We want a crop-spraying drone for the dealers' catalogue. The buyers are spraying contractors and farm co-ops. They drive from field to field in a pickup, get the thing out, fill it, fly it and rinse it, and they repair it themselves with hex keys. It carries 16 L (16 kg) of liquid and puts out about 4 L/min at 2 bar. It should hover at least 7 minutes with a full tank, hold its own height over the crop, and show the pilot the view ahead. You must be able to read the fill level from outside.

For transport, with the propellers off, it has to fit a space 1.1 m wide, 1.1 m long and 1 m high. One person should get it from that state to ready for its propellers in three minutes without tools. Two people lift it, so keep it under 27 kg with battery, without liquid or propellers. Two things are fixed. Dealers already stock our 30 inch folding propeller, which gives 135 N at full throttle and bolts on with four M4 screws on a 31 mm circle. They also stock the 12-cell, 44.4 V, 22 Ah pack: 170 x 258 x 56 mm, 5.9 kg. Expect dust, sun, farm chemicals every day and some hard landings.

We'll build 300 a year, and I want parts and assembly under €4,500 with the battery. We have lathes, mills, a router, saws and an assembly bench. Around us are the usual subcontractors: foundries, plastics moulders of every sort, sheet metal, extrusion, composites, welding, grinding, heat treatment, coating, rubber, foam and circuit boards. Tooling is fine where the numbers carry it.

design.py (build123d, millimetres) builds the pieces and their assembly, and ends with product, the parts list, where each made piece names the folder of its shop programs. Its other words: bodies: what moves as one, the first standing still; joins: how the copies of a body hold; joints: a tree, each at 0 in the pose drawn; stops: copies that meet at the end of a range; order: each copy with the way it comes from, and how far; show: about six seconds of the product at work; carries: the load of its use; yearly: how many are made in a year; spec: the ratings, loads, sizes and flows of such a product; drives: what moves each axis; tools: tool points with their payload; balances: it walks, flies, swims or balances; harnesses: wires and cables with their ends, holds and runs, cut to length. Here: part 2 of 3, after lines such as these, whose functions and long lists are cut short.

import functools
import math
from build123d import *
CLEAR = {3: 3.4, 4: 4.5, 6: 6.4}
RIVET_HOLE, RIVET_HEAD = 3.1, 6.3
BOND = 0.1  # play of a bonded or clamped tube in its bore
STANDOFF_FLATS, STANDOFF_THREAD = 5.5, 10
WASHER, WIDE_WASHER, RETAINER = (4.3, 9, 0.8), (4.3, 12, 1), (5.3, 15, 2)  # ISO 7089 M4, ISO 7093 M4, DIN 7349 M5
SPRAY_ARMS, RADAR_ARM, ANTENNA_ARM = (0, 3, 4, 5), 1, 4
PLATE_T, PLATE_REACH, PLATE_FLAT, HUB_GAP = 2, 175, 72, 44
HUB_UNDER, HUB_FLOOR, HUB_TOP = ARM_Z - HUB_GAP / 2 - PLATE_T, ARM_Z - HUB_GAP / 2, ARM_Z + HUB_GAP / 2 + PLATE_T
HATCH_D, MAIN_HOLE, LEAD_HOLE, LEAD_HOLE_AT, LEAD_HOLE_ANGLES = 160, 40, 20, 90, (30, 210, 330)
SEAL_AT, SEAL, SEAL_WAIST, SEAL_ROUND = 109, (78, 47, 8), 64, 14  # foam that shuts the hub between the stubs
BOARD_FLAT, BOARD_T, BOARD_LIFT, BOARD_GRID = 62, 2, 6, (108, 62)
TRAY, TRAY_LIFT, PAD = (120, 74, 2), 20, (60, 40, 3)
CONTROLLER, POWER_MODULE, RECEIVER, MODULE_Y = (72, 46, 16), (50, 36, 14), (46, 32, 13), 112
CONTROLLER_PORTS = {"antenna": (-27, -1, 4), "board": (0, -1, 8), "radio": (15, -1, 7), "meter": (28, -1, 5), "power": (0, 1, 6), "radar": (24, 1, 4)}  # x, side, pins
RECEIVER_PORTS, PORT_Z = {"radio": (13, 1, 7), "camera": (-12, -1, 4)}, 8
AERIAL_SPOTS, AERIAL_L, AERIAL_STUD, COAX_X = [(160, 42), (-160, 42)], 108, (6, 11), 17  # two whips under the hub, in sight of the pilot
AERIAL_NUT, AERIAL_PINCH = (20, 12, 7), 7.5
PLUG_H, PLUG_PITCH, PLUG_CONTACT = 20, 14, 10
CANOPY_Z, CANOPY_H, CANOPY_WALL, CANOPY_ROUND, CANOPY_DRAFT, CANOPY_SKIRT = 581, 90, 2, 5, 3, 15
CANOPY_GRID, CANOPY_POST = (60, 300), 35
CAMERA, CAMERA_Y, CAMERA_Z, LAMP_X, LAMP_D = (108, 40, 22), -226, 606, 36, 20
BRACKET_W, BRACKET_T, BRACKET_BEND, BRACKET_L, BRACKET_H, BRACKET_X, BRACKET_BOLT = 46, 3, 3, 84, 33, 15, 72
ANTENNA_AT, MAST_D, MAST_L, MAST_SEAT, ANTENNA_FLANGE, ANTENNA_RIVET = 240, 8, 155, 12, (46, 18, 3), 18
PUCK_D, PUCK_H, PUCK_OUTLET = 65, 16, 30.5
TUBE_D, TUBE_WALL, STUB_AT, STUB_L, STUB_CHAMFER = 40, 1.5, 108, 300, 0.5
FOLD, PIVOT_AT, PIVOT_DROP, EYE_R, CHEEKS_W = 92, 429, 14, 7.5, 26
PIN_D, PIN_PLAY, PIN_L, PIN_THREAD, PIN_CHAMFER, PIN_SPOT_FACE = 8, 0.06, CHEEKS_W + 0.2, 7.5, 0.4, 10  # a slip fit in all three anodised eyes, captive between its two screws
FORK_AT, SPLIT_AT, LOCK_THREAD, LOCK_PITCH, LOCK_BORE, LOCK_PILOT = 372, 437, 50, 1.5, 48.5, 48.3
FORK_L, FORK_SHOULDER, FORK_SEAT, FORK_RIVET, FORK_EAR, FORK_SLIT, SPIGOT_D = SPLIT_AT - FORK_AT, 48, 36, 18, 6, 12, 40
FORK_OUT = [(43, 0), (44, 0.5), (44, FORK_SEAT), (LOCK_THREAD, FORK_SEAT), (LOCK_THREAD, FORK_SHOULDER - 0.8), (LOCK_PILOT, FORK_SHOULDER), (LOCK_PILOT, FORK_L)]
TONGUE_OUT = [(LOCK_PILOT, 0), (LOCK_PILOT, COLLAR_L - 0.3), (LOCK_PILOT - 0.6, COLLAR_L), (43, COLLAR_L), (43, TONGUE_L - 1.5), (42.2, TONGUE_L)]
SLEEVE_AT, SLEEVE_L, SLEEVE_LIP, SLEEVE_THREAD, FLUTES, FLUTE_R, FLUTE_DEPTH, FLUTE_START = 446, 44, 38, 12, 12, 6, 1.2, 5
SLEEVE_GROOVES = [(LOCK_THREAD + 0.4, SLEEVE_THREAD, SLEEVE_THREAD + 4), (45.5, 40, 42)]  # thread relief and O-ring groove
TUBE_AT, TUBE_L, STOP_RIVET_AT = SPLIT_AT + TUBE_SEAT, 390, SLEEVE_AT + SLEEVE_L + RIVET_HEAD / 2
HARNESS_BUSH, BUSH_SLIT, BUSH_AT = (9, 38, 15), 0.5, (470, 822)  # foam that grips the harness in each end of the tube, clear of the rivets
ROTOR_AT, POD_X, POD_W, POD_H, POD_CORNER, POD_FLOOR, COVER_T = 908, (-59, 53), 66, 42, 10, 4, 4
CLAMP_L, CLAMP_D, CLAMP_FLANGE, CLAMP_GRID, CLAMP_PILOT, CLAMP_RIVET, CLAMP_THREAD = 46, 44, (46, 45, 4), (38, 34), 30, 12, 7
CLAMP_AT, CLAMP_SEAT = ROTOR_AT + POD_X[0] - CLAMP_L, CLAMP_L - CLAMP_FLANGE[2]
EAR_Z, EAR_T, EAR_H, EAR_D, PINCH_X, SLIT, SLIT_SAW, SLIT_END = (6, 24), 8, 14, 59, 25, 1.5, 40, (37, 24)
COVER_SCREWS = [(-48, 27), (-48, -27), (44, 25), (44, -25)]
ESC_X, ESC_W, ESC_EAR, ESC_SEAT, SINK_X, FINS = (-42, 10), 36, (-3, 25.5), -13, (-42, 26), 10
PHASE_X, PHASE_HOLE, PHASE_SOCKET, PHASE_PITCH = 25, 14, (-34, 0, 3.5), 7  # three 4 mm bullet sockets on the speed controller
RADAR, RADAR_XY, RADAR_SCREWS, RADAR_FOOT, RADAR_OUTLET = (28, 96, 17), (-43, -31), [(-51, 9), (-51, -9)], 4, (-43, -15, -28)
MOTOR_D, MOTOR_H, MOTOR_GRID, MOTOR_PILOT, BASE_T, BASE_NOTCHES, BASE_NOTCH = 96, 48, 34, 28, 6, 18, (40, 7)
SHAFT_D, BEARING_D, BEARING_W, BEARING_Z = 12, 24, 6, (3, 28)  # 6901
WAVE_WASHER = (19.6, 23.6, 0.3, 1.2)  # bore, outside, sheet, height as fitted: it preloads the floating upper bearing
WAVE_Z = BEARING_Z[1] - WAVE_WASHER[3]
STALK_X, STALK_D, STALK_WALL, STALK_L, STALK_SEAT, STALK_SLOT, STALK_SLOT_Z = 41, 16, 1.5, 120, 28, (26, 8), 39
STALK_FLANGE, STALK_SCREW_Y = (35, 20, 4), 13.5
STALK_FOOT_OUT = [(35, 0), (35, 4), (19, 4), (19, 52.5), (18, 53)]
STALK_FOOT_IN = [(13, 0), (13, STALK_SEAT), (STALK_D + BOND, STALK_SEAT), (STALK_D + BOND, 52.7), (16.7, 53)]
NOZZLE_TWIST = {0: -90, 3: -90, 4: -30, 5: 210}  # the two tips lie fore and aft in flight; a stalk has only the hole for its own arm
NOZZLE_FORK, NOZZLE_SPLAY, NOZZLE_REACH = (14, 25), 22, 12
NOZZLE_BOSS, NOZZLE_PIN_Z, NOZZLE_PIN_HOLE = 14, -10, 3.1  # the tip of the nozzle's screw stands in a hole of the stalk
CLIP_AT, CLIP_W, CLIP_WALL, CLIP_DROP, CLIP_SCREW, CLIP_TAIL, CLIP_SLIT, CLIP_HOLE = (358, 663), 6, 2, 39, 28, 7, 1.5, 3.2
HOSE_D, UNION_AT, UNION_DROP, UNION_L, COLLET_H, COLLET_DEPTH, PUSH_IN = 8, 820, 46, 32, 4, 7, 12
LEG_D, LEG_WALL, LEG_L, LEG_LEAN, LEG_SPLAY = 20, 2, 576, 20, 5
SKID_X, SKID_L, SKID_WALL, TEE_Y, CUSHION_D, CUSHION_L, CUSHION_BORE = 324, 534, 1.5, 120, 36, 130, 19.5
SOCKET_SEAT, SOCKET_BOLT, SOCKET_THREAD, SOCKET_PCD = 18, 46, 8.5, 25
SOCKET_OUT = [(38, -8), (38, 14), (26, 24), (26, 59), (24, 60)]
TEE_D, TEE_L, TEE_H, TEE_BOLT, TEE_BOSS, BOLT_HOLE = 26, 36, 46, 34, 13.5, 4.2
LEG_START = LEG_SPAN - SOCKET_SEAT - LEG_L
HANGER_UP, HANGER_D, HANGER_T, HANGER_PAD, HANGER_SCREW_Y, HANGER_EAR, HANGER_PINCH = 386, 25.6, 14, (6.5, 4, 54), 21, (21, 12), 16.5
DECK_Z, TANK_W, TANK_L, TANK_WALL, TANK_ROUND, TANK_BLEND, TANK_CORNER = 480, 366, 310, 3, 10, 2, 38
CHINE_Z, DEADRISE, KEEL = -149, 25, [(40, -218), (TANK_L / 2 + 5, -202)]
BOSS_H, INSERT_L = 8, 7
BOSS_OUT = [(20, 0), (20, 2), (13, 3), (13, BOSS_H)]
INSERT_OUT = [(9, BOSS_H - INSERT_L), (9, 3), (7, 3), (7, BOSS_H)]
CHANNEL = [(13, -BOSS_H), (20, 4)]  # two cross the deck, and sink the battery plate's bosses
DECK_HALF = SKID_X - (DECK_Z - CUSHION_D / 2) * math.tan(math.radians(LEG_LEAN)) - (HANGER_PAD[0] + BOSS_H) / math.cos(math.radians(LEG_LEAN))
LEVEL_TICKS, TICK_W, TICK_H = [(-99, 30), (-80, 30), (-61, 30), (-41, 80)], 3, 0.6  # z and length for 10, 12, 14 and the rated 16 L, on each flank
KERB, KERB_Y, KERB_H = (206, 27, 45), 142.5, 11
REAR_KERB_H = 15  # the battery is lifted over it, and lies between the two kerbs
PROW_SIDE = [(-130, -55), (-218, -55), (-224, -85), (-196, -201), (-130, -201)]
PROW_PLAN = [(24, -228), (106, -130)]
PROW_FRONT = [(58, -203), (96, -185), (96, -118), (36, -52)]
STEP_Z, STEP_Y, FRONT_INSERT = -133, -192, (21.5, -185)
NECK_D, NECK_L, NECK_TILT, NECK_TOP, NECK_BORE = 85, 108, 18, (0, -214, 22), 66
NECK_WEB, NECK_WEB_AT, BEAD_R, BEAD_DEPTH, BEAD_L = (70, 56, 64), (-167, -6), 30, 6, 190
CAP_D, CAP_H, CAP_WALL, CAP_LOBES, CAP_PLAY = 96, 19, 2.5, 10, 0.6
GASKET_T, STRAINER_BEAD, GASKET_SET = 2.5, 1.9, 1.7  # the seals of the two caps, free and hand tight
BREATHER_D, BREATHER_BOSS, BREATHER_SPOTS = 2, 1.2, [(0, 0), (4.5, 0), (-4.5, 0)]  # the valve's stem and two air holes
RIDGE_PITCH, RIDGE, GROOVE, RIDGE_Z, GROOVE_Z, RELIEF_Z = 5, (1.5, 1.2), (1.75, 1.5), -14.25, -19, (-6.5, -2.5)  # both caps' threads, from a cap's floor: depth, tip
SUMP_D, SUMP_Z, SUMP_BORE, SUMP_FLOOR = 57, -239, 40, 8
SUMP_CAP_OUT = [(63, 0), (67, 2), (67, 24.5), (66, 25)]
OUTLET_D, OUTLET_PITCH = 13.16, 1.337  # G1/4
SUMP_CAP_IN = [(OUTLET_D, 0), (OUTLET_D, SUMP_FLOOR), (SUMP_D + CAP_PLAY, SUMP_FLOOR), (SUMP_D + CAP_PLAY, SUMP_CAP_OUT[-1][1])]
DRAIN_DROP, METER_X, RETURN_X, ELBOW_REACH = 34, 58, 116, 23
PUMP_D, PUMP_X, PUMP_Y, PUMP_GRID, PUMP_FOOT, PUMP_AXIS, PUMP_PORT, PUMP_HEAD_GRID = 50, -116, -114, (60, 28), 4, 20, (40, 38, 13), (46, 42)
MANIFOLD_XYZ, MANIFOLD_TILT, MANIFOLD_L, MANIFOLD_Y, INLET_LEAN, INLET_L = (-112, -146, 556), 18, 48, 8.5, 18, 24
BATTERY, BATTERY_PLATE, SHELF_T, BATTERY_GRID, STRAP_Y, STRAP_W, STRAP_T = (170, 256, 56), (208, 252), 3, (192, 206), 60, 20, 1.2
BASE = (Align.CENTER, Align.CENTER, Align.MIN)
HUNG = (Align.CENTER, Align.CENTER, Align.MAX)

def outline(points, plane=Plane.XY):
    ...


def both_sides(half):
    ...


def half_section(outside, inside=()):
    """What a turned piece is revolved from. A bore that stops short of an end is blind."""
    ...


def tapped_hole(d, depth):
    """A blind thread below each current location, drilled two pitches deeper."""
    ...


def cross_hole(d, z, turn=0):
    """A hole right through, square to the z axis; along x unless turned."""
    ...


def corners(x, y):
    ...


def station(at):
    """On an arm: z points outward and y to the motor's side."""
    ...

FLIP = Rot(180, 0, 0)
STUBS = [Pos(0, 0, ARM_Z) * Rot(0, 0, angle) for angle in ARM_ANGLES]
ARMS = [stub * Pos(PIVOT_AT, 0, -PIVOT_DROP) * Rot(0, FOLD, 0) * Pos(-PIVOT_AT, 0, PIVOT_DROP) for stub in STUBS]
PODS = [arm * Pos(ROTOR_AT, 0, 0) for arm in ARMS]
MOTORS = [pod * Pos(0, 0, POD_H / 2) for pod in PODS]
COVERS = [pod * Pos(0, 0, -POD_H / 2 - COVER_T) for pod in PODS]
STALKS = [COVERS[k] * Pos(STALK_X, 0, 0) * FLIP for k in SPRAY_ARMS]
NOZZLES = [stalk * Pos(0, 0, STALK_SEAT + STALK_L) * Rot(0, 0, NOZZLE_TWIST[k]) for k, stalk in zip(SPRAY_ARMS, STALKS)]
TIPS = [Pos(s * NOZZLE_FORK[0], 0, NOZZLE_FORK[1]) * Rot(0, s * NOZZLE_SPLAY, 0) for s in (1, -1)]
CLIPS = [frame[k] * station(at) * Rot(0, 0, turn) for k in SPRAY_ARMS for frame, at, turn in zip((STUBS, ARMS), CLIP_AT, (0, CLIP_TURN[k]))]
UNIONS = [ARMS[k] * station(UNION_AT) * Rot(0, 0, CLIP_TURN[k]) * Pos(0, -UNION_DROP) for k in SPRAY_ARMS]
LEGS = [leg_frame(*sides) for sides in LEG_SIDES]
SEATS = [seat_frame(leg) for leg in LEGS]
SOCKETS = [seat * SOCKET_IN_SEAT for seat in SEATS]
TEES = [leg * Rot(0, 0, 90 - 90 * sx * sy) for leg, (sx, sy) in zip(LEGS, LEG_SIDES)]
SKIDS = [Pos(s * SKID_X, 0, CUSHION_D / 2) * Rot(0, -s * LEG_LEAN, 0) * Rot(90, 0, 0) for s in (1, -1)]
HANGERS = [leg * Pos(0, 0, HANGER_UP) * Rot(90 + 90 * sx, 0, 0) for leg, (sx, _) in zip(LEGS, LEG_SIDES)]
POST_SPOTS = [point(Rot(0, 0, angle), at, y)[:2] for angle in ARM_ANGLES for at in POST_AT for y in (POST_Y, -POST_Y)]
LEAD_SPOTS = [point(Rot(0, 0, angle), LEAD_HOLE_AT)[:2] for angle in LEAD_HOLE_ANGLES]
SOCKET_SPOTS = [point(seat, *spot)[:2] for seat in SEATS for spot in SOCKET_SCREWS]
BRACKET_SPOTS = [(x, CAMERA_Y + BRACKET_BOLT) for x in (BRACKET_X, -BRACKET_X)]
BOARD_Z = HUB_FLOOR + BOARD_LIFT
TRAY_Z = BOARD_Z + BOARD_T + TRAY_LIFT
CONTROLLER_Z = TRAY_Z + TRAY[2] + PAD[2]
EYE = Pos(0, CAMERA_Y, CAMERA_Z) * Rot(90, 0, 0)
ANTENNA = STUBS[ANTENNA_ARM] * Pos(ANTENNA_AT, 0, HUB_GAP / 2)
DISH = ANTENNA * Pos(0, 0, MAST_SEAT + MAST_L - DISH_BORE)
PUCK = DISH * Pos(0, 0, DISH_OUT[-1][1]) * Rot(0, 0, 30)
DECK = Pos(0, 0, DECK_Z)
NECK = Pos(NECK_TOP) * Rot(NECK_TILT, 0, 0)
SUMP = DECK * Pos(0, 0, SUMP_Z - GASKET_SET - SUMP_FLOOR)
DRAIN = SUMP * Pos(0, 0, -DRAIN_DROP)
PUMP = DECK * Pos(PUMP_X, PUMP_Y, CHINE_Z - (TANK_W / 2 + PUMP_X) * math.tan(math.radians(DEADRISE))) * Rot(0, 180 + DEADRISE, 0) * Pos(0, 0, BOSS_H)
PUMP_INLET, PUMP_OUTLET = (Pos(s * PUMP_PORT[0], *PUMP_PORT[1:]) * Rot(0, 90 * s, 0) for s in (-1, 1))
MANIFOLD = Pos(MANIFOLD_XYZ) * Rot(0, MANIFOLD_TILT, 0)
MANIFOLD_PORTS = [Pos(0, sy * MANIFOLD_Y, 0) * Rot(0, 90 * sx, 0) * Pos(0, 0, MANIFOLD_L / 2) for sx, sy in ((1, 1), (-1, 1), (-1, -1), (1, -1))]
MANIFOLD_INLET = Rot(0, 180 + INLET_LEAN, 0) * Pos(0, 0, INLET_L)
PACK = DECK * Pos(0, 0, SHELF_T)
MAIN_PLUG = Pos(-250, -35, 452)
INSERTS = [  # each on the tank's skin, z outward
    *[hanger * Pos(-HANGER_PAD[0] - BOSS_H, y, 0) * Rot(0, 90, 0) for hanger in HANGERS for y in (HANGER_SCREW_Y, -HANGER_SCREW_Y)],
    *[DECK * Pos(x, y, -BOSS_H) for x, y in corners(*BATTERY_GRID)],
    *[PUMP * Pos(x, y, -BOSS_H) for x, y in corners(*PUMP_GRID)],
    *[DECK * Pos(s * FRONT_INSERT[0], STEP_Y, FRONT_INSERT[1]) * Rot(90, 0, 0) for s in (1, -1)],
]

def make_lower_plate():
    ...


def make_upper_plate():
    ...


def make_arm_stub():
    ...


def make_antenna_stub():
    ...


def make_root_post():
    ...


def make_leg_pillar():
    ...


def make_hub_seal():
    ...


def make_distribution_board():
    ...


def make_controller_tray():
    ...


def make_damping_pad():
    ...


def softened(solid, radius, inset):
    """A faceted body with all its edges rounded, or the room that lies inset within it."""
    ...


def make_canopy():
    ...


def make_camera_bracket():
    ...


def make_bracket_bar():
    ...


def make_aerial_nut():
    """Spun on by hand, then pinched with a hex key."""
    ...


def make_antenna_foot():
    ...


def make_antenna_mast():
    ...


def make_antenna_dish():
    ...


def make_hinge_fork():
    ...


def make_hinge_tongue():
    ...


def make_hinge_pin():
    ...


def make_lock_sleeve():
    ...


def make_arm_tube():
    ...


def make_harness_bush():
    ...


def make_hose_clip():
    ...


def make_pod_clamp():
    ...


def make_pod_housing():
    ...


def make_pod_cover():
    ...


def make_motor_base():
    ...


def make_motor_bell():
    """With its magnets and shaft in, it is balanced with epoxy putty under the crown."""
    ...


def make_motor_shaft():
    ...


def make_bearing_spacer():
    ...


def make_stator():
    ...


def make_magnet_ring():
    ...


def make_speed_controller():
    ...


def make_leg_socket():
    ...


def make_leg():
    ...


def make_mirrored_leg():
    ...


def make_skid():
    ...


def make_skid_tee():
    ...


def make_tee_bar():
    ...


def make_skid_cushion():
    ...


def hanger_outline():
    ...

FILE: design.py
def make_tank_hanger():
    with BuildPart() as hanger:
        extrude(hanger_outline(), HANGER_T / 2, both=True)
        Hole((LEG_D + BOND / 2) / 2)
        Box(HANGER_EAR[0], SLIT, HANGER_T, align=(Align.MIN, Align.CENTER, Align.CENTER), mode=Mode.SUBTRACT)
        with GridLocations(0, 2 * HANGER_SCREW_Y, 1, 2):
            cross_hole(CLEAR[4], 0)
        with Locations(Pos(HANGER_PINCH, 0, 0) * Rot(-90, 0, 0)):
            Hole(3 / 2)
            Cylinder(CLEAR[3] / 2, HANGER_EAR[1], align=BASE, mode=Mode.SUBTRACT)
    return hanger.part


# ---------------------------------------------------------------- tank and spray gear

def rounded_block(size, y, top, inset):
    with BuildPart() as block:
        with Locations((0, y, top - inset)):
            Box(*(side - 2 * inset for side in size), align=HUNG)
        fillet(block.edges(), 6 - inset)
    return block.part


@functools.cache
def tank_body(inset):
    half = TANK_W / 2
    shoulder = (DECK_HALF - half) / math.tan(math.radians(LEG_LEAN))
    keel = CHINE_Z - (half - 10) * math.tan(math.radians(DEADRISE))
    with BuildPart() as hull:
        extrude(outline(both_sides([(10, keel), (half, CHINE_Z), (half, shoulder), (DECK_HALF, 0)]), Plane.XZ), TANK_L / 2, both=True)
        extrude(outline(both_sides([*KEEL, (KEEL[1][0], 10)]), Plane.YZ), TANK_W, both=True, mode=Mode.INTERSECT)
        with BuildSketch() as plan:
            Rectangle(TANK_W + 10, TANK_L + 10)
            chamfer(plan.vertices(), TANK_CORNER + 10)
        extrude(amount=TANK_W, both=True, mode=Mode.INTERSECT)
    with BuildPart() as prow:
        extrude(outline(PROW_SIDE, Plane.YZ), half, both=True)
        extrude(outline(both_sides(PROW_PLAN)), TANK_W, both=True, mode=Mode.INTERSECT)
        extrude(outline(both_sides(PROW_FRONT), Plane.XZ), TANK_L, both=True, mode=Mode.INTERSECT)
    with BuildPart() as neck:
        with Locations((0, 0, -inset)):
            Cylinder(NECK_D / 2 - inset, NECK_L - 2 * inset, align=HUNG)
        fillet(neck.edges().sort_by(Axis.Z)[0], 20 - inset)
        fillet(neck.edges().sort_by(Axis.Z)[-1], 5 - inset)
    with BuildPart() as bead:
        Cylinder(BEAD_R + inset, BEAD_L, rotation=(0, 90, 0))
        with GridLocations(BEAD_L, 0, 2, 1):
            Sphere(BEAD_R + inset, rotation=(0, 90, 0))
    with BuildPart() as nose:
        add(softened(prow.part, TANK_ROUND, inset))
        with BuildSketch(Plane.YZ):  # flat for a forward radar
            Polygon((STEP_Y, STEP_Z - 12), (STEP_Y - 48, STEP_Z + 12), (STEP_Y - 48, SUMP_Z), (STEP_Y, SUMP_Z), align=None)
            if inset:
                offset(amount=inset)
        extrude(amount=half, both=True, mode=Mode.SUBTRACT)
    with BuildPart() as sump:
        with Locations((0, 0, SUMP_Z + inset)):
            Cylinder(SUMP_D / 2 - inset, 40, align=BASE)
    kerbs = [rounded_block(KERB, y, top, inset) for y, top in ((-KERB_Y, KERB_H), (KERB_Y, REAR_KERB_H))]
    web = rounded_block(NECK_WEB, *NECK_WEB_AT, inset)
    with BuildPart() as body:
        add(softened(hull.part, TANK_ROUND, inset))
        for swelling in (sump.part, *kerbs, nose.part, web, NECK * neck.part):
            add(swelling)
            fillet(body.edges(Select.NEW), TANK_BLEND + inset)
        with Locations(*level([(0, STRAP_Y), (0, -STRAP_Y)], BEAD_R - BEAD_DEPTH, FLIP)):
            add(bead.part, mode=Mode.SUBTRACT)  # they stiffen the deck and let the straps be threaded
        with BuildSketch(Plane.YZ) as channels:
            with GridLocations(BATTERY_GRID[1], 0, 2, 1):
                Polygon(*both_sides(CHANNEL), align=None)
            fillet(channels.vertices().group_by(Axis.Y)[0], 3)
            if inset:
                offset(amount=inset)
        extrude(amount=half, both=True, mode=Mode.SUBTRACT)
    return body.part


def thread_turn(core, form, z):
    """One turn of a coarse 60 degree thread on that core, rising from z."""
    depth, tip = form
    root = tip / 2 + (depth + 0.3) * math.tan(math.radians(30))
    with BuildPart() as turn:
        with BuildLine():
            Helix(RIDGE_PITCH, RIDGE_PITCH, core / 2, center=(0, 0, z))
        section = [(core / 2 - 0.3, z - root), (core / 2 + depth, z - tip / 2), (core / 2 + depth, z + tip / 2), (core / 2 - 0.3, z + root)]
        sweep(outline(section, Plane.XZ), is_frenet=True)
    return turn.part


def cut_cap_thread(core, floor):
    """The groove and its relief in a cap whose floor lies at that frame."""
    for n in range(3):
        add(floor * thread_turn(core, GROOVE, GROOVE_Z + n * RIDGE_PITCH), mode=Mode.SUBTRACT)
    with Locations(floor * Pos(0, 0, RELIEF_Z[0])):
        Cylinder(core / 2 + GROOVE[0] + 0.1, RELIEF_Z[1] - RELIEF_Z[0], align=BASE, mode=Mode.SUBTRACT)


def tank_skin():
    with BuildPart() as skin:
        add(tank_body(0))
        for core, mouth in ((NECK_D, NECK), (SUMP_D, Pos(0, 0, SUMP_Z) * FLIP)):
            add(mouth * thread_turn(core, RIDGE, RIDGE_Z + GASKET_SET))
        for z, long in LEVEL_TICKS:  # engraved in the mould; the liquid shows through the wall
            flank = Pos(DECK_HALF - z * math.tan(math.radians(LEG_LEAN)), 0, z) * Rot(0, 90 - LEG_LEAN, 0)
            with BuildSketch(flank, Rot(0, 0, 180) * flank):
                SlotOverall(long, TICK_W, rotation=90)
            extrude(amount=TICK_H, taper=45)
    return skin.part


def make_tank():
    with BuildPart() as tank:
        add(tank_skin())
        add(tank_body(TANK_WALL), mode=Mode.SUBTRACT)
        with Locations(NECK):
            Cylinder(NECK_BORE / 2, 4 * TANK_WALL, mode=Mode.SUBTRACT)
        with Locations((0, 0, SUMP_Z)):
            Cylinder(SUMP_BORE / 2, 4 * TANK_WALL, mode=Mode.SUBTRACT)
    return tank.part


def cap_skin():
    with BuildPart() as skin:
        with BuildSketch(Plane.XY.offset(CAP_WALL - CAP_H)):
            Circle(NECK_D / 2 + 4)
        extrude(amount=CAP_H, taper=1)
        fillet(skin.edges().sort_by(Axis.Z)[-1], 2.5)
        with BuildSketch(Plane.XY.offset(CAP_WALL - CAP_H)):
            with PolarLocations(CAP_D / 2 - 4, CAP_LOBES):
                RectangleRounded(8, 15, 2.5)  # grips
        extrude(amount=CAP_H - 3, taper=2)
        with BuildSketch(Plane.XY.offset(CAP_WALL)):
            Circle(9)
        extrude(amount=BREATHER_BOSS, taper=30)
    return skin.part


def make_filler_cap():
    with BuildPart() as cap:
        add(cap_skin())
        Cylinder((NECK_D + CAP_PLAY) / 2, CAP_H, align=HUNG, mode=Mode.SUBTRACT)
        cut_cap_thread(NECK_D, Pos(0, 0, 0))
        with Locations(*BREATHER_SPOTS):
            Hole(BREATHER_D / 2)
    return cap.part


def make_breather_valve():
    """Its rim lies on the cap's floor: air comes in as the tank empties, and liquid stays inside."""
    top = CAP_WALL + BREATHER_BOSS
    umbrella = [(5, -1.6), (14, -0.5), (14, 0), (13, 0), (BREATHER_D, -0.6)]
    with BuildPart() as valve:
        revolve(half_section([*umbrella, (BREATHER_D, top), (3.2, top), (3.2, top + 0.4), (1.4, top + 1.6)]), Axis.Z)
    return valve.part


def make_filler_gasket():
    with BuildPart() as gasket:
        Cylinder(NECK_D / 2 + 0.5, GASKET_T, align=BASE)
        Hole(NECK_BORE / 2)
    return gasket.part


def make_sump_cap():
    with BuildPart() as cap:
        revolve(half_section(SUMP_CAP_OUT, SUMP_CAP_IN), Axis.Z)
        cut_cap_thread(SUMP_D, Pos(0, 0, SUMP_FLOOR) * FLIP)
        with BuildSketch():  # a grip for a wet glove
            with PolarLocations(SUMP_CAP_OUT[1][0] / 2 + FLUTE_R - FLUTE_DEPTH, FLUTES):
                Circle(FLUTE_R)
        extrude(amount=SUMP_CAP_OUT[-1][1] - FLUTE_START, mode=Mode.SUBTRACT)
    return cap.part


def make_strainer():
    with BuildPart() as strainer:
        rim = [(SUMP_D, 0), (SUMP_D, 1.5), (54, 1.5), (54, STRAINER_BEAD), (52, STRAINER_BEAD), (52, 1.5)]
        revolve(half_section([*rim, (34, 1.5), (28, 24)], [(32, 0), (26, 23)]), Axis.Z)
        for turn in (0, 60, 120):
            cross_hole(9, 12, turn)  # windows; their gauze is left out
    return strainer.part


def make_battery_plate():
    with BuildPart() as plate:
        with BuildSketch():
            RectangleRounded(*BATTERY_PLATE, 10)
            with Locations(*corners(BATTERY[0] + STRAP_T, 2 * STRAP_Y)):
                SlotCenterToCenter(STRAP_W + 1, 5, rotation=90, mode=Mode.SUBTRACT)
            with GridLocations(50, 116, 3, 2):
                SlotOverall(92, 26, rotation=90, mode=Mode.SUBTRACT)
        extrude(amount=SHELF_T)
        with Locations(*corners(*BATTERY_GRID)):
            Hole(CLEAR[4] / 2)
    return plate.part


def make_stalk_foot():
    with BuildPart() as foot:
        revolve(half_section(STALK_FOOT_OUT, STALK_FOOT_IN), Axis.Z)
        Box(STALK_FLANGE[1], 120, 120, mode=Mode.INTERSECT)
        with GridLocations(0, 2 * STALK_SCREW_Y, 1, 2):
            Hole(CLEAR[3] / 2)
    return foot.part


def make_stalk(twist):
    with BuildPart() as stalk:
        Cylinder(STALK_D / 2, STALK_L, align=BASE)
        Hole(STALK_D / 2 - STALK_WALL)
        with BuildSketch(Plane.YZ):
            with Locations((0, STALK_SLOT_Z)):
                SlotOverall(*STALK_SLOT, rotation=90)  # the hose enters here
        extrude(amount=-STALK_D, mode=Mode.SUBTRACT)
        with Locations(Pos(0, 0, STALK_L + NOZZLE_PIN_Z) * Rot(0, 0, twist) * Rot(90, 0, 0)):
            Cylinder(NOZZLE_PIN_HOLE / 2, STALK_D, align=BASE, mode=Mode.SUBTRACT)
    return stalk.part


def make_nozzle_body():
    screw = Pos(0, 0, NOZZLE_PIN_Z) * Rot(90, 0, 0)
    with BuildPart() as body:
        revolve(half_section([(21, -18), (21, -2), (23, -2), (23, 3), (17, 3), (17, NOZZLE_FORK[1])]), Axis.Z)
        with BuildSketch(Plane.XZ):
            with Locations((0, NOZZLE_FORK[1])):
                SlotOverall(47, 17)
        extrude(amount=9, both=True)
        with Locations(*TIPS):
            Cylinder(8, NOZZLE_REACH, align=BASE)
        with BuildSketch(Plane.XZ.offset(7)):  # anti-drip valve
            with Locations((0, 15)):
                RegularPolygon(14.5, 8)
        extrude(amount=13)
        with Locations(Pos(0, 0, 15) * Rot(90, 0, 0)):
            Cylinder(8, 30, align=BASE)
        with Locations(screw):
            Cylinder(3.5, NOZZLE_BOSS, align=BASE)
            Cylinder(3 / 2, NOZZLE_BOSS, align=BASE, mode=Mode.SUBTRACT)
        revolve(half_section([(STALK_D + BOND, -18), (STALK_D + BOND, 0), (6, 0), (6, PUSH_IN), (4, PUSH_IN), (4, NOZZLE_FORK[1])]), Axis.Z, mode=Mode.SUBTRACT)
        add(FLIP * collet_seat(6), mode=Mode.SUBTRACT)
        with Locations((0, 0, NOZZLE_FORK[1])):
            Box(2 * NOZZLE_FORK[0] + 6, 5, 5, mode=Mode.SUBTRACT)
        with Locations(*TIPS):
            Cylinder(2, NOZZLE_REACH, align=BASE, mode=Mode.SUBTRACT)
    return body.part


def make_nozzle_cap():
    with BuildPart() as cap:
        revolve(half_section([(27, 0), (27, 10), (22, 14), (13, 14), (11, 17)]), Axis.Z)
        extrude(outline(both_sides([(12, 0), (19, 8), (19, 11), (10, 12)]), Plane.XZ), 1.5, both=True)  # wings
        Hole(1)
        with Locations((0, 0, 17)):
            Box(1.5, 14, 3, mode=Mode.SUBTRACT)  # fan slit
    return cap.part


def collet_seat(tube):
    """The room that a captive release collet takes in the mouth of a push-in fitting."""
    with BuildPart() as seat:
        revolve(half_section([(tube + 5, -COLLET_DEPTH), (tube + 5, -5), (tube + 3, -5), (tube + 3, 1)]), Axis.Z)
    return seat.part


def make_collet(tube, rim=4):
    with BuildPart() as collet:
        add(collet_seat(tube))
        with Locations((0, 0, COLLET_H)):
            Cylinder(tube / 2 + rim, COLLET_H - 1, align=HUNG)
        Hole(tube / 2)
    return collet.part


def make_reducer():
    with BuildPart() as union:
        revolve(half_section([(15, 0), (15, 13), (12, 15), (12, 19), (14, 21), (14, UNION_L)], [(HOSE_D, 0), (HOSE_D, PUSH_IN), (4, PUSH_IN), (4, UNION_L - PUSH_IN), (6, UNION_L - PUSH_IN), (6, UNION_L)]), Axis.Z)
        add([FLIP * collet_seat(8), Pos(0, 0, UNION_L) * collet_seat(6)], mode=Mode.SUBTRACT)
    return union.part


def elbow_body(second):
    """A push-in elbow for 10 mm tube, with one mouth toward +x and a leg of that length toward +z."""
    with BuildPart() as elbow:
        Box(17, 17, 17)
        fillet(elbow.edges(), 5)
        for frame, length in ((Rot(0, 90, 0), ELBOW_REACH), (Rot(0, 0, 0), second)):
            with Locations(frame):
                Cylinder(7, length, align=BASE)
            with Locations(frame * Pos(0, 0, 10)):
                Cylinder(9, length - 10, align=BASE)
        Box(8, 8, 8, mode=Mode.SUBTRACT)
        with Locations(Rot(0, 90, 0), Rot(0, 0, 0)):
            Cylinder(3.5, 50, align=BASE, mode=Mode.SUBTRACT)
        with Locations(Pos(10, 0, 0) * Rot(0, 90, 0)):
            Cylinder(5, ELBOW_REACH, align=BASE, mode=Mode.SUBTRACT)
        add(Pos(ELBOW_REACH, 0, 0) * Rot(0, 90, 0) * collet_seat(10), mode=Mode.SUBTRACT)
    return elbow.part


def make_sump_elbow():
    with BuildPart() as elbow:
        add(elbow_body(DRAIN_DROP - 5.5))
        with BuildSketch(Plane.XY.offset(DRAIN_DROP)):
            RegularPolygon(8, 6, major_radius=False)
        extrude(amount=-5.5)
        with Locations((0, 0, DRAIN_DROP)):
            Cylinder(OUTLET_D / 2, 7, align=BASE)
        Cylinder(3.5, 50, align=BASE, mode=Mode.SUBTRACT)
    return elbow.part


def make_return_elbow():
    with BuildPart() as elbow:
        add(elbow_body(ELBOW_REACH))
        with Locations((0, 0, ELBOW_REACH)):
            add(collet_seat(10), mode=Mode.SUBTRACT)
            Cylinder(5, PUSH_IN, align=HUNG, mode=Mode.SUBTRACT)
    return elbow.part


def make_flow_meter():
    with BuildPart() as meter:
        with BuildSketch(Plane.XZ):
            with Locations((0, 7)):
                Circle(17)
                with PolarLocations(18, 4, 45):
                    Circle(4)
        extrude(amount=11, both=True)
        with Locations(Pos(0, -11, 7) * Rot(90, 0, 0)), PolarLocations(18, 4, 45):
            Cylinder(2.5, 1.5, align=BASE)  # lid screws
        Cylinder(5, RETURN_X - 20, rotation=(0, 90, 0))
        cross_hole(7, 0)
    return meter.part


def make_pump():
    with BuildPart() as pump:
        with Locations(Pos(0, -36, PUMP_AXIS) * Rot(-90, 0, 0)):
            Cylinder(PUMP_D / 2, 58, align=BASE)
        chamfer(pump.edges().sort_by(Axis.Y)[0], 2)
        with BuildSketch(Plane.XZ.offset(-22)):  # diaphragm head
            with Locations((0, PUMP_AXIS + 1)):
                RectangleRounded(62, 54, 20)
                with GridLocations(*PUMP_HEAD_GRID, 2, 2):
                    Circle(4.5)
        extrude(amount=-36)
        with Locations(*[Pos(0, y, PUMP_AXIS + 1) * Rot(90, 0, 0) for y in (22, 58)]), GridLocations(*PUMP_HEAD_GRID, 2, 2):
            Cylinder(2.8, 5)  # the head's screws
        with BuildSketch():
            RectangleRounded(PUMP_GRID[0] + 12, PUMP_GRID[1] + 14, 4)
        extrude(amount=PUMP_FOOT)
        with BuildSketch(Plane.YZ):  # push-in ports
            with Locations(PUMP_PORT[1:]):
                RegularPolygon(10, 8, major_radius=False)
        extrude(amount=PUMP_PORT[0], both=True)
        with Locations((0, *PUMP_PORT[1:])):
            cross_hole(6, 0)
        for mouth, tube in ((PUMP_INLET, 10), (PUMP_OUTLET, HOSE_D)):
            add(mouth * collet_seat(tube), mode=Mode.SUBTRACT)
            with Locations(mouth):
                Cylinder(tube / 2, PUSH_IN, align=HUNG, mode=Mode.SUBTRACT)
        with Locations(*corners(*PUMP_GRID)):
            Hole(CLEAR[4] / 2)
    return pump.part


def make_manifold():
    with BuildPart() as manifold:
        Box(18, 2 * MANIFOLD_Y + 17, 17)
        fillet(manifold.edges(), 4)
        with Locations(*MANIFOLD_PORTS, MANIFOLD_INLET):
            Cylinder(7.5, MANIFOLD_L / 2 - 3, align=HUNG)
        with Locations(*MANIFOLD_PORTS, MANIFOLD_INLET):
            Cylinder(2.5, MANIFOLD_L / 2 - 1, align=HUNG, mode=Mode.SUBTRACT)
            Cylinder(HOSE_D / 2, PUSH_IN, align=HUNG, mode=Mode.SUBTRACT)
        Box(8, 2 * MANIFOLD_Y + 6, 8, mode=Mode.SUBTRACT)
        add([port * collet_seat(HOSE_D) for port in (*MANIFOLD_PORTS, MANIFOLD_INLET)], mode=Mode.SUBTRACT)
    return manifold.part


# ---------------------------------------------------------------- bought electrics

def make_battery():
    wide, long, high = BATTERY
    with BuildPart() as pack:
        Box(wide, long - 2, high, align=BASE)
        fillet(pack.edges().filter_by(Axis.Y), 3)
        with BuildSketch(Plane.XZ):
            with Locations((0, high - 13)), GridLocations(wide - 35, 0, 2, 1):
                RectangleRounded(32, 23, 4)  # corner guards
        extrude(amount=long / 2 + 1, both=True)
    return pack.part


def make_battery_strap():
    with BuildPart() as strap:
        with BuildSketch(Plane.XZ):
            with Locations((0, (BATTERY[2] - SHELF_T) / 2)):
                RectangleRounded(BATTERY[0] + 2 * STRAP_T, BATTERY[2] + SHELF_T + 2 * STRAP_T, 2 + STRAP_T)
                RectangleRounded(BATTERY[0], BATTERY[2] + PLATE_T, 2, mode=Mode.SUBTRACT)
        extrude(amount=STRAP_W / 2, both=True)
    return strap.part


def make_main_plug(male):
    with BuildPart() as plug:
        with BuildSketch():
            SlotOverall(32, 17, rotation=90)
        extrude(amount=PLUG_H)
        with BuildSketch(*[Plane.XY.offset(z) for z in (6, 10, 14)]):
            SlotOverall(34, 19, rotation=90)  # grip ribs
        extrude(amount=2)
        with GridLocations(0, PLUG_PITCH, 1, 2):
            Cylinder(PLUG_CONTACT / 2, 24, mode=Mode.ADD if male else Mode.SUBTRACT)
    return plug.part


def cased_module(size, ports):
    """An electronics case with JST GH sockets in its long sides."""
    with BuildPart() as case:
        Box(*size, align=BASE)
        fillet(case.edges().filter_by(Axis.Z), 3)
        chamfer(case.edges().group_by(Axis.Z)[-1], 1)
        for x, side, pins in ports:
            with Locations((x, side * size[1] / 2, PORT_Z)):
                Box(1.25 * pins + 1.6, 6.4, 4.5, mode=Mode.SUBTRACT)
    return case.part


def make_flight_controller():
    return cased_module(CONTROLLER, CONTROLLER_PORTS.values())


def make_power_module():
    return cased_module(POWER_MODULE, [])


def make_receiver():
    with BuildPart() as receiver:
        add(cased_module(RECEIVER, RECEIVER_PORTS.values()))
        with Locations((0, 0, RECEIVER[2])), GridLocations(2 * COAX_X, 0, 2, 1):
            Box(3.2, 3.2, 2, mode=Mode.SUBTRACT)  # U.FL sockets
    return receiver.part


def make_aerial():
    with BuildPart() as aerial:
        revolve(half_section([(6, -AERIAL_L), (8, 2 - AERIAL_L), (10, -24), (12, -22), (12, 0), (AERIAL_STUD[0], 0), AERIAL_STUD]), Axis.Z)
    return aerial.part


def make_camera():
    wide, high, deep = CAMERA
    with BuildPart() as camera:
        with BuildSketch():
            SlotOverall(wide, high)
        extrude(amount=deep)
        fillet(camera.edges().group_by(Axis.Z)[-1], 3)
        extrude(outline(both_sides([(23, -24), (33, -18), (33, 18), (23, 24)])), deep - 4)
        with Locations((0, 0, deep)):
            with GridLocations(2 * LAMP_X, 0, 2, 1):
                Cylinder(LAMP_D / 2, 6, mode=Mode.SUBTRACT)
            Cylinder(9, 5)
            with Locations((0, 0, 2.5)):
                Cone(3, 7, 2, align=HUNG, mode=Mode.SUBTRACT)
        with Locations(*[Pos(x, 0) * FLIP for x in (BRACKET_X, -BRACKET_X)]):
            tapped_hole(3, 7)
    return camera.part


def make_lamp_lens():
    with BuildPart() as lens:
        Cylinder(LAMP_D / 2, 4, align=BASE)
        fillet(lens.edges().sort_by(Axis.Z)[-1], 1.5)
    return lens.part


def make_antenna():
    with BuildPart() as puck:
        Cylinder(PUCK_D / 2, PUCK_H, align=BASE)
        fillet(puck.edges().sort_by(Axis.Z)[-1], 10)
        fillet(puck.edges().sort_by(Axis.Z)[0], 5)
        with Locations((PUCK_OUTLET, 0, 0)):
            Cylinder(3.5, 11, align=BASE)  # cable outlet
    return puck.part


def make_radar():
    with BuildPart() as radar:
        with Locations((*RADAR_XY, -RADAR_FOOT)):
            Box(*RADAR, align=HUNG)
        chamfer(radar.edges(), 2)
        with Locations((RADAR_XY[0], RADAR_XY[1] - 16, -RADAR_FOOT - RADAR[2])):
            Box(20, 50, 2)  # radome
        with Locations(RADAR_OUTLET):
            Cylinder(5, 10, align=BASE)  # cable outlet
        with Locations(*RADAR_SCREWS):
            Cylinder(4, RADAR_FOOT, align=HUNG)
            Hole(CLEAR[3] / 2)
    return radar.part


# ---------------------------------------------------------------- standard parts

def make_screw(d, length, button=False):
    """ISO 4762, or ISO 7380 with a button head."""
    head, high, key = ({3: (5.7, 1.65, 2), 4: (7.6, 2.2, 2.5), 5: (9.5, 2.75, 3)} if button else {3: (5.5, 3, 2.5), 4: (7, 4, 3)})[d]
    crown = [(head, 0.15 * high), (0.91 * head, 0.4 * high), (0.45 * head, high)] if button else [(head, 0.9 * high), (0.9 * head, high)]
    with BuildPart() as screw:
        revolve(half_section([(0.77 * d, -length), (d, 0.12 * d - length), (d, 0), (head, 0), *crown]), Axis.Z)
        with BuildSketch(Plane.XY.offset(high)):
            RegularPolygon(key / 2, 6, major_radius=False)
        extrude(amount=-0.55 * high, mode=Mode.SUBTRACT)
    return screw.part


def make_lock_nut(d):
    flats, high = {3: (5.5, 4), 4: (7, 5), 6: (10, 7)}[d]
    with BuildPart() as nut:
        with BuildSketch():
            RegularPolygon(flats / 2, 6, major_radius=False)
        extrude(amount=0.8 * d)
        Cylinder(0.45 * flats, high, align=BASE)
        Hole(d / 2)
    return nut.part


def make_standoff(length):
    with BuildPart() as standoff:
        Cylinder(0.59 * STANDOFF_FLATS, length, align=BASE)
        chamfer(standoff.edges().filter_by(GeomType.CIRCLE), 0.08 * STANDOFF_FLATS)
        with BuildSketch():
            RegularPolygon(STANDOFF_FLATS / 2, 6, major_radius=False, rotation=30)
        extrude(amount=length, mode=Mode.INTERSECT)
        with Locations((0, 0, 0), (0, 0, length - STANDOFF_THREAD)):
            Cylinder(3 / 2, STANDOFF_THREAD, align=BASE, mode=Mode.SUBTRACT)
    return standoff.part


def make_board_spacer():
    with BuildPart() as spacer:
        Cylinder(6 / 2, BOARD_LIFT, align=BASE)
        chamfer(spacer.edges().filter_by(GeomType.CIRCLE), 0.2)
        Hole(3.2 / 2)
    return spacer.part


def make_rivet(grip):
    """A 3 mm blind rivet as set."""
    with BuildPart() as rivet:
        revolve(half_section([(3.2, -grip - 3), (4.3, -grip - 1.2), (4.3, -grip - 0.3), (3, -grip), (3, 0), (RIVET_HEAD, 0), (RIVET_HEAD, 0.45), (4, 1.1), (2, 1.3)]), Axis.Z)
    return rivet.part


def make_ring(bore, outside, width):
    with BuildPart() as ring:
        Cylinder(outside / 2, width, align=BASE)
        Hole(bore / 2)
    return ring.part


def make_wave_washer():
    bore, outside, sheet, high = WAVE_WASHER
    rise, turns = (high - sheet) / 2, [math.radians(angle) for angle in range(0, 360, 10)]
    rims = [Edge.make_spline([(d / 2 * math.cos(a), d / 2 * math.sin(a), rise * (1 + math.cos(3 * a))) for a in turns], periodic=True) for d in (bore, outside)]
    with BuildPart() as washer:
        extrude(Face.make_surface_from_curves(*rims), sheet, dir=(0, 0, 1))
    return washer.part


def make_o_ring(bore, cord):
    with BuildPart() as ring:
        Torus((bore + cord) / 2, cord / 2)
    return ring.part


def make_tank_boss():
    with BuildPart() as boss:
        revolve(half_section(BOSS_OUT, INSERT_OUT), Axis.Z)
    return boss.part


def make_tank_insert():
    with BuildPart() as insert:
        revolve(half_section(INSERT_OUT), Axis.Z)
        Hole(4 / 2)
    return insert.part


def make_grommet(hole, bore, rim, lip):
    with BuildPart() as grommet:
        with Locations((0, 0, lip / 2), (0, 0, -PLATE_T - lip / 2)):
            Cylinder(rim / 2, lip)
        fillet(grommet.edges(), 0.4 * lip)
        Cylinder(hole / 2, PLATE_T, align=HUNG)
        Hole(bore / 2)
        fillet(grommet.edges(Select.LAST).filter_by(GeomType.CIRCLE), 0.2 * lip)
    return grommet.part


def make_phase_bush():
    with BuildPart() as bush:
        outside = [(PHASE_HOLE + 4, -1.5), (PHASE_HOLE + 4, 0), (PHASE_HOLE + 0.3, 0), (PHASE_HOLE + 0.3, POD_FLOOR + BASE_T)]
        revolve(half_section(outside, [(PHASE_HOLE - 2, -1.5), (PHASE_HOLE - 2, POD_FLOOR + BASE_T)]), Axis.Z)
    return bush.part


def make_skid_plug():
    bore = LEG_D - 2 * SKID_WALL
    ribs = [corner for z in (-8, -5, -2) for corner in ((bore - 1, z - 2), (bore + 0.08, z - 0.8), (bore + 0.08, z), (bore - 1, z))]
    with BuildPart() as plug:
        revolve(half_section([(bore - 1, -11), *ribs, (bore - 1, 0), (LEG_D, 0), (LEG_D, 2), (LEG_D - 2, 3)], [(bore - 3, -11), (bore - 3, 0)]), Axis.Z)
    return plug.part


# ---------------------------------------------------------------- where each copy goes

def each(frames, *spots):
    return [frame * spot for frame in frames for spot in spots]


def level(spots, z, turn=Rot(0, 0, 0)):
    return [Pos(x, y, z) * turn for x, y in spots]


def sideways(x, z, y=0):
    """On the side of a round piece, facing out along +x or -x."""
    return Pos(x, y, z) * Rot(0, math.copysign(90, x), 0)


def riveted(at, d, turn=0):
    return [station(at) * Rot(0, 0, turn) * sideways(s * d / 2, 0) for s in (1, -1)]


CLAMPS = each(ARMS, station(CLAMP_AT))
RETURN = DRAIN * Pos(RETURN_X, 0, 0) * Rot(90, 0, 180)
MOUTHS = [sideways(ELBOW_REACH, 0), Pos(0, 0, ELBOW_REACH)]
CAP = DECK * NECK * Pos(0, 0, GASKET_SET)
SOCKET_WASHERS = each(SOCKETS, sideways(-SOCKET_OUT[2][0] / 2, SOCKET_BOLT))
TEE_WASHERS = each(LEGS, *[sideways(TEE_BOSS, z) for z in (TEE_BOLT, 0)])
PLACES = {
    "Lower plate": [Pos(0, 0, HUB_UNDER)],
    "Upper plate": [Pos(0, 0, HUB_TOP - PLATE_T)],
    "Arm stub": [stub * Pos(STUB_AT, 0, 0) for k, stub in enumerate(STUBS) if k != ANTENNA_ARM],
    "Antenna stub": [STUBS[ANTENNA_ARM] * Pos(STUB_AT, 0, 0)],
    "Root post": level(POST_SPOTS, HUB_FLOOR),
    "Lower root screw": level(POST_SPOTS, HUB_UNDER, FLIP),
    "Upper root screw": level(POST_SPOTS, HUB_TOP),
    "Hub seal": each(STUBS, Rot(0, 0, 30) * station(SEAL_AT)),
    "Main grommet": [Pos(0, 0, HUB_FLOOR)],
    "Lead grommet": level(LEAD_SPOTS, HUB_FLOOR),
    "Hatch edging": [Pos(0, 0, HUB_TOP)],
    "Board spacer": level(corners(*BOARD_GRID), HUB_FLOOR),
    "Board screw": level(corners(*BOARD_GRID), HUB_UNDER, FLIP),
    "Distribution board": [Pos(0, 0, BOARD_Z)],
    "Tray standoff": level(corners(*BOARD_GRID), BOARD_Z + BOARD_T),
    "Controller tray": [Pos(0, 0, TRAY_Z)],
    "Tray screw": level(corners(*BOARD_GRID), TRAY_Z + TRAY[2]),
    "Damping pad": [Pos(0, 0, TRAY_Z + TRAY[2])],
    "Flight controller": [Pos(0, 0, CONTROLLER_Z)],
    "Power module": [Pos(0, MODULE_Y, HUB_TOP)],
    "Receiver": [Pos(0, -MODULE_Y, HUB_TOP)],
    "Aerial": level(AERIAL_SPOTS, HUB_UNDER),
    "Aerial nut": level(AERIAL_SPOTS, HUB_FLOOR),
    "Aerial nut screw": each(level(AERIAL_SPOTS, HUB_FLOOR), Pos(AERIAL_PINCH, AERIAL_NUT[1] / 2, AERIAL_NUT[2] / 2) * Rot(-90, 0, 0)),
    "Canopy standoff": level(corners(*CANOPY_GRID), HUB_TOP),
    "Standoff screw": level(corners(*CANOPY_GRID), HUB_TOP - PLATE_T, FLIP),
    "Canopy": [Pos(0, 0, CANOPY_Z)],
    "Canopy screw": level(corners(*CANOPY_GRID), CANOPY_Z + CANOPY_H),
    "Camera bracket": [Pos(0, CAMERA_Y, HUB_UNDER - BRACKET_T)],
    "Bracket screw": level(BRACKET_SPOTS, HUB_UNDER - BRACKET_T, FLIP),
    "Bracket bar": [Pos(0, CAMERA_Y + BRACKET_BOLT, HUB_FLOOR)],
    "Camera": [EYE],
    "Lamp lens": each([EYE], *level([(LAMP_X, 0), (-LAMP_X, 0)], CAMERA[2] - 3)),
    "Camera screw": each([EYE], *level([(BRACKET_X, 0), (-BRACKET_X, 0)], -BRACKET_T, FLIP)),
    "Antenna foot": [ANTENNA],
    "Antenna rivet": each([ANTENNA], *level([(ANTENNA_RIVET, 0), (-ANTENNA_RIVET, 0)], ANTENNA_FLANGE[2])),
    "Antenna mast": [ANTENNA * Pos(0, 0, MAST_SEAT)],
    "Antenna dish": [DISH],
    "Satellite antenna": [PUCK],
    "Hinge fork": each(STUBS, station(FORK_AT)),

    "Fork rivet": each(STUBS, *riveted(FORK_AT + FORK_RIVET, FORK_OUT[1][0])),
    "Fork pinch screw": each(STUBS, station(FORK_AT) * sideways(EAR_H / 2 - 1, FORK_EAR, -PINCH_X)),
    "Hinge pin": each(STUBS, Pos(PIVOT_AT, PIN_L / 2, -PIVOT_DROP) * Rot(90, 0, 0)),
    "Pin screw": each(STUBS, *[station(PIVOT_AT) * sideways(s * PIN_L / 2, 0, -PIVOT_DROP) for s in (1, -1)]),
    "Hinge tongue": each(ARMS, station(SPLIT_AT)),
    "Stop rivet": each(ARMS, *riveted(STOP_RIVET_AT, TONGUE_OUT[3][0])),
    "Lock sleeve": each(ARMS, station(SLEEVE_AT)),
    "Sleeve friction ring": each(ARMS, station(SLEEVE_AT + sum(SLEEVE_GROOVES[1][1:]) / 2)),
    "Arm tube": each(ARMS, station(TUBE_AT)),
    "Harness bush": each(ARMS, *map(station, BUSH_AT)),
    "Pod clamp": CLAMPS,
    "Clamp rivet": each(ARMS, *riveted(CLAMP_AT + CLAMP_RIVET, CLAMP_D, 90)),
    "Pinch screw": each(CLAMPS, *[Pos(x, EAR_H / 2 - 1, z) * Rot(-90, 0, 0) for x in (PINCH_X, -PINCH_X) for z in EAR_Z]),
    "Flange screw": each(CLAMPS, *level(corners(*CLAMP_GRID), CLAMP_SEAT, FLIP)),
    "Pod housing": PODS,
    "Speed controller": PODS,
    "Controller screw": each(PODS, *level([(ESC_EAR[0], s * ESC_EAR[1]) for s in (1, -1)], ESC_SEAT - 2, FLIP)),
    "Pod cover": COVERS,
    "Cover screw": each(COVERS, *level(COVER_SCREWS, 0, FLIP)),
    "Motor base": MOTORS,
    "Motor screw": each(MOTORS, *level(corners(MOTOR_GRID, MOTOR_GRID), -POD_FLOOR, FLIP)),
    "Phase bush": each(MOTORS, Pos(PHASE_X, 0, -POD_FLOOR)),
    "Stator": MOTORS,
    "Bearing outer ring": each(MOTORS, *[Pos(0, 0, z) for z in BEARING_Z]),
    "Bearing inner ring": each(MOTORS, *[Pos(0, 0, z) for z in BEARING_Z]),
    "Bearing spacer": each(MOTORS, Pos(0, 0, BEARING_Z[0] + BEARING_W)),
    "Wave washer": each(MOTORS, Pos(0, 0, WAVE_Z)),
    "Motor bell": MOTORS,
    "Magnet ring": MOTORS,
    "Motor shaft": MOTORS,
    "Retaining washer": each(MOTORS, Pos(0, 0, BEARING_Z[0]) * FLIP),
    "Retaining screw": each(MOTORS, Pos(0, 0, BEARING_Z[0] - RETAINER[2]) * FLIP),
    "Radar": [COVERS[RADAR_ARM]],
    "Radar screw": each([COVERS[RADAR_ARM]], *level(RADAR_SCREWS, -RADAR_FOOT - RADAR[2], FLIP)),
    "Stalk foot": STALKS,
    "Stalk screw": each(STALKS, *level([(0, STALK_SCREW_Y), (0, -STALK_SCREW_Y)], STALK_FLANGE[2])),
    "Stalk": each(STALKS[:2], Pos(0, 0, STALK_SEAT)),
    "Left front stalk": [STALKS[2] * Pos(0, 0, STALK_SEAT)],
    "Right front stalk": [STALKS[3] * Pos(0, 0, STALK_SEAT)],
    "Nozzle body": NOZZLES,
    "Nozzle collet": each(NOZZLES, FLIP),
    "Nozzle cap": each(each(NOZZLES, *TIPS), Pos(0, 0, NOZZLE_REACH)),
    "Nozzle screw": each(NOZZLES, Pos(0, -NOZZLE_BOSS, NOZZLE_PIN_Z) * Rot(90, 0, 0)),
    "Hose clip": CLIPS,
    "Clip screw": each(CLIPS, sideways(CLIP_TAIL / 2, 0, -CLIP_SCREW)),
    "Clip nut": each(CLIPS, sideways(-CLIP_TAIL / 2, 0, -CLIP_SCREW)),
    "Reducer": UNIONS,
    "Reducer inlet collet": each(UNIONS, FLIP),
    "Reducer outlet collet": each(UNIONS, Pos(0, 0, UNION_L)),
    "Manifold": [MANIFOLD],
    "Manifold collet": each([MANIFOLD], *MANIFOLD_PORTS, MANIFOLD_INLET),
    "Leg socket": SOCKETS,
    "Leg pillar": each(SEATS, Pos(0, 0, PLATE_T)),
    "Socket screw": level(SOCKET_SPOTS, HUB_TOP),
    "Leg": each(LEGS[0::2], Pos(0, 0, LEG_START)),
    "Mirrored leg": each(LEGS[1::2], Pos(0, 0, LEG_START)),
    "Socket washer": SOCKET_WASHERS,
    "Socket bolt": each(SOCKET_WASHERS, Pos(0, 0, WASHER[2])),
    "Skid tee": TEES,
    "Tee washer": TEE_WASHERS,
    "Tee bolt": each(TEE_WASHERS, Pos(0, 0, WASHER[2])),
    "Tee bar": each(LEGS, sideways(-TEE_BOSS, TEE_BOLT / 2)),
    "Skid": SKIDS,
    "Skid cushion": each(each(SKIDS, Pos(0, 0, 0), FLIP), Pos(0, 0, SKID_L / 2 + 2)),
    "Skid plug": each(each(SKIDS, Pos(0, 0, 0), FLIP), Pos(0, 0, SKID_L / 2)),
    "Tank hanger": HANGERS,
    "Hanger pinch screw": each(HANGERS, Pos(HANGER_PINCH, HANGER_EAR[1] / 2) * Rot(-90, 0, 0)),
    "Hanger screw": each(INSERTS[:8], Pos(0, 0, BOSS_H + HANGER_PAD[1])),
    "Tank": [DECK],
    "Tank boss": INSERTS,
    "Tank insert": INSERTS,
    "Filler gasket": [CAP * Pos(0, 0, -GASKET_T)],
    "Filler cap": [CAP],
    "Breather valve": [CAP],
    "Strainer": [DECK * Pos(0, 0, SUMP_Z - GASKET_SET)],
    "Sump cap": [SUMP],
    "Sump elbow": [DRAIN],
    "Sump elbow collet": [DRAIN * MOUTHS[0]],
    "Flow meter": [DRAIN * Pos(METER_X, 0, 0)],
    "Return elbow": [RETURN],
    "Return elbow collet": each([RETURN], *MOUTHS),
    "Pump": [PUMP],
    "Pump inlet collet": [PUMP * PUMP_INLET],
    "Pump outlet collet": [PUMP * PUMP_OUTLET],
    "Pump washer": each([PUMP], *level(corners(*PUMP_GRID), PUMP_FOOT)),
    "Pump screw": each([PUMP], *level(corners(*PUMP_GRID), PUMP_FOOT + WASHER[2])),
    "Battery plate": [PACK * Pos(0, 0, -SHELF_T)],
    "Battery plate washer": each([PACK], *level(corners(*BATTERY_GRID), 0)),
    "Battery plate screw": each([PACK], *level(corners(*BATTERY_GRID), WIDE_WASHER[2])),
    "Battery": [PACK],
    "Battery strap": each([PACK], Pos(0, STRAP_Y), Pos(0, -STRAP_Y)),
    "Main plug": [MAIN_PLUG],
    "Battery socket": [MAIN_PLUG * FLIP],
}


def placed(name, piece):
    return [place * piece for place in PLACES[name]]


if __name__ == "__main__":
    assembly = Compound(children=[
        *placed("Lower plate", make_lower_plate()),  # Lower plate
        *placed("Upper plate", make_upper_plate()),  # Upper plate
        *placed("Arm stub", make_arm_stub()),  # Arm stub
        *placed("Antenna stub", make_antenna_stub()),  # Antenna stub
        *placed("Root post", make_root_post()),  # Root post
        *placed("Lower root screw", make_screw(4, 10)),  # Lower root screw
        *placed("Upper root screw", make_screw(4, 10)),  # Upper root screw
        *placed("Hub seal", make_hub_seal()),  # Hub seal
        *placed("Main grommet", make_grommet(MAIN_HOLE, 18, 48, 2.2)),  # Main grommet
        *placed("Lead grommet", make_grommet(LEAD_HOLE, 4, 25, 2)),  # Lead grommet
        *placed("Hatch edging", make_grommet(HATCH_D, HATCH_D - 3, HATCH_D + 8, 1)),  # Hatch edging
        *placed("Board spacer", make_board_spacer()),  # Board spacer
        *placed("Board screw", make_screw(3, 16)),  # Board screw
        *placed("Distribution board", make_distribution_board()),  # Distribution board
        *placed("Tray standoff", make_standoff(TRAY_LIFT)),  # Tray standoff
        *placed("Controller tray", make_controller_tray()),  # Controller tray
        *placed("Tray screw", make_screw(3, 6, button=True)),  # Tray screw
        *placed("Damping pad", make_damping_pad()),  # Damping pad
        *placed("Flight controller", make_flight_controller()),  # Flight controller
        *placed("Power module", make_power_module()),  # Power module
        *placed("Receiver", make_receiver()),  # Receiver
        *placed("Aerial", make_aerial()),  # Aerial
        *placed("Aerial nut", make_aerial_nut()),  # Aerial nut
        *placed("Aerial nut screw", make_screw(3, 12)),  # Aerial nut screw
        *placed("Canopy standoff", make_standoff(CANOPY_POST)),  # Canopy standoff
        *placed("Standoff screw", make_screw(3, 8, button=True)),  # Standoff screw
        *placed("Canopy", make_canopy()),  # Canopy
        *placed("Canopy screw", make_screw(3, 8, button=True)),  # Canopy screw
        *placed("Camera bracket", make_camera_bracket()),  # Camera bracket
        *placed("Bracket screw", make_screw(3, 10)),  # Bracket screw
        *placed("Bracket bar", make_bracket_bar()),  # Bracket bar
        *placed("Camera", make_camera()),  # Camera
        *placed("Lamp lens", make_lamp_lens()),  # Lamp lens
        *placed("Camera screw", make_screw(3, 8, button=True)),  # Camera screw
        *placed("Antenna foot", make_antenna_foot()),  # Antenna foot
        *placed("Antenna rivet", make_rivet(6.7)),  # Antenna rivet
        *placed("Antenna mast", make_antenna_mast()),  # Antenna mast
        *placed("Antenna dish", make_antenna_dish()),  # Antenna dish
        *placed("Satellite antenna", make_antenna()),  # Satellite antenna
        *placed("Hinge fork", make_hinge_fork()),  # Hinge fork
        *placed("Fork rivet", make_rivet(5.3)),  # Fork rivet
        *placed("Fork pinch screw", make_screw(3, 12)),  # Fork pinch screw
        *placed("Hinge pin", make_hinge_pin()),  # Hinge pin
        *placed("Pin screw", make_screw(5, 6, button=True)),  # Pin screw
        *placed("Hinge tongue", make_hinge_tongue()),  # Hinge tongue
        *placed("Stop rivet", make_rivet(3.1)),  # Stop rivet
        *placed("Lock sleeve", make_lock_sleeve()),  # Lock sleeve
        *placed("Sleeve friction ring", make_o_ring(43, 1.5)),  # Sleeve friction ring
        *placed("Arm tube", make_arm_tube()),  # Arm tube
        *placed("Harness bush", make_harness_bush()),  # Harness bush
        *placed("Pod clamp", make_pod_clamp()),  # Pod clamp
        *placed("Clamp rivet", make_rivet(3.6)),  # Clamp rivet
        *placed("Pinch screw", make_screw(3, 12)),  # Pinch screw
        *placed("Flange screw", make_screw(3, 10)),  # Flange screw
        *placed("Pod housing", make_pod_housing()),  # Pod housing
        *placed("Speed controller", make_speed_controller()),  # Speed controller
        *placed("Controller screw", make_screw(3, 8)),  # Controller screw
        *placed("Pod cover", make_pod_cover()),  # Pod cover
        *placed("Cover screw", make_screw(3, 10, button=True)),  # Cover screw
        *placed("Motor base", make_motor_base()),  # Motor base
        *placed("Motor screw", make_screw(4, 10)),  # Motor screw
        *placed("Phase bush", make_phase_bush()),  # Phase bush
        *placed("Stator", make_stator()),  # Stator
        *placed("Bearing outer ring", make_ring(16.4, BEARING_D, BEARING_W)),  # Bearing outer ring
        *placed("Bearing inner ring", make_ring(SHAFT_D, 15.8, BEARING_W)),  # Bearing inner ring
        *placed("Bearing spacer", make_bearing_spacer()),  # Bearing spacer
        *placed("Wave washer", make_wave_washer()),  # Wave washer
        *placed("Motor bell", make_motor_bell()),  # Motor bell
        *placed("Magnet ring", make_magnet_ring()),  # Magnet ring
        *placed("Motor shaft", make_motor_shaft()),  # Motor shaft
        *placed("Retaining washer", make_ring(*RETAINER)),  # Retaining washer
        *placed("Retaining screw", make_screw(5, 10, button=True)),  # Retaining screw
        *placed("Radar", make_radar()),  # Radar
        *placed("Radar screw", make_screw(3, 25)),  # Radar screw
        *placed("Stalk foot", make_stalk_foot()),  # Stalk foot
        *placed("Stalk screw", make_screw(3, 8)),  # Stalk screw
        *placed("Stalk", make_stalk(NOZZLE_TWIST[0])),  # Stalk
        *placed("Left front stalk", make_stalk(NOZZLE_TWIST[4])),  # Left front stalk
        *placed("Right front stalk", make_stalk(NOZZLE_TWIST[5])),  # Right front stalk
        *placed("Nozzle body", make_nozzle_body()),  # Nozzle body
        *placed("Nozzle collet", make_collet(6, rim=3)),  # Nozzle collet
        *placed("Nozzle cap", make_nozzle_cap()),  # Nozzle cap
        *placed("Nozzle screw", make_screw(3, 8, button=True)),  # Nozzle screw
        *placed("Hose clip", make_hose_clip()),  # Hose clip
        *placed("Clip screw", make_screw(3, 12)),  # Clip screw
        *placed("Clip nut", make_lock_nut(3)),  # Clip nut
        *placed("Reducer", make_reducer()),  # Reducer
        *placed("Reducer inlet collet", make_collet(8)),  # Reducer inlet collet
        *placed("Reducer outlet collet", make_collet(6)),  # Reducer outlet collet
        *placed("Manifold", make_manifold()),  # Manifold
        *placed("Manifold collet", make_collet(8)),  # Manifold collet
        *placed("Leg socket", make_leg_socket()),  # Leg socket
        *placed("Leg pillar", make_leg_pillar()),  # Leg pillar
        *placed("Socket screw", make_screw(4, 55)),  # Socket screw
        *placed("Leg", make_leg()),  # Leg
        *placed("Mirrored leg", make_mirrored_leg()),  # Mirrored leg
        *placed("Socket washer", make_ring(*WASHER)),  # Socket washer
        *placed("Socket bolt", make_screw(4, 35)),  # Socket bolt
        *placed("Skid tee", make_skid_tee()),  # Skid tee
        *placed("Tee washer", make_ring(*WASHER)),  # Tee washer
        *placed("Tee bolt", make_screw(4, 35)),  # Tee bolt
        *placed("Tee bar", make_tee_bar()),  # Tee bar
        *placed("Skid", make_skid()),  # Skid
        *placed("Skid cushion", make_skid_cushion()),  # Skid cushion
        *placed("Skid plug", make_skid_plug()),  # Skid plug
        *placed("Tank hanger", make_tank_hanger()),  # Tank hanger
        *placed("Hanger pinch screw", make_screw(3, 12)),  # Hanger pinch screw
        *placed("Hanger screw", make_screw(4, 10)),  # Hanger screw
        *placed("Tank", make_tank()),  # Tank
        *placed("Tank boss", make_tank_boss()),  # Tank boss
        *placed("Tank insert", make_tank_insert()),  # Tank insert
        *placed("Filler gasket", make_filler_gasket()),  # Filler gasket
        *placed("Filler cap", make_filler_cap()),  # Filler cap
        *placed("Breather valve", make_breather_valve()),  # Breather valve
        *placed("Strainer", make_strainer()),  # Strainer
        *placed("Sump cap", make_sump_cap()),  # Sump cap
        *placed("Sump elbow", make_sump_elbow()),  # Sump elbow
        *placed("Sump elbow collet", make_collet(10)),  # Sump elbow collet
        *placed("Flow meter", make_flow_meter()),  # Flow meter
        *placed("Return elbow", make_return_elbow()),  # Return elbow
        *placed("Return elbow collet", make_collet(10)),  # Return elbow collet
        *placed("Pump", make_pump()),  # Pump
        *placed("Pump inlet collet", make_collet(10)),  # Pump inlet collet
        *placed("Pump outlet collet", make_collet(8)),  # Pump outlet collet
        *placed("Pump washer", make_ring(*WASHER)),  # Pump washer
        *placed("Pump screw", make_screw(4, 10)),  # Pump screw
        *placed("Battery plate", make_battery_plate()),  # Battery plate
        *placed("Battery plate washer", make_ring(*WIDE_WASHER)),  # Battery plate washer
        *placed("Battery plate screw", make_screw(4, 10)),  # Battery plate screw
        *placed("Battery", make_battery()),  # Battery
        *placed("Battery strap", make_battery_strap()),  # Battery strap
        *placed("Main plug", make_main_plug(True)),  # Main plug
        *placed("Battery socket", make_main_plug(False)),  # Battery socket
    ])
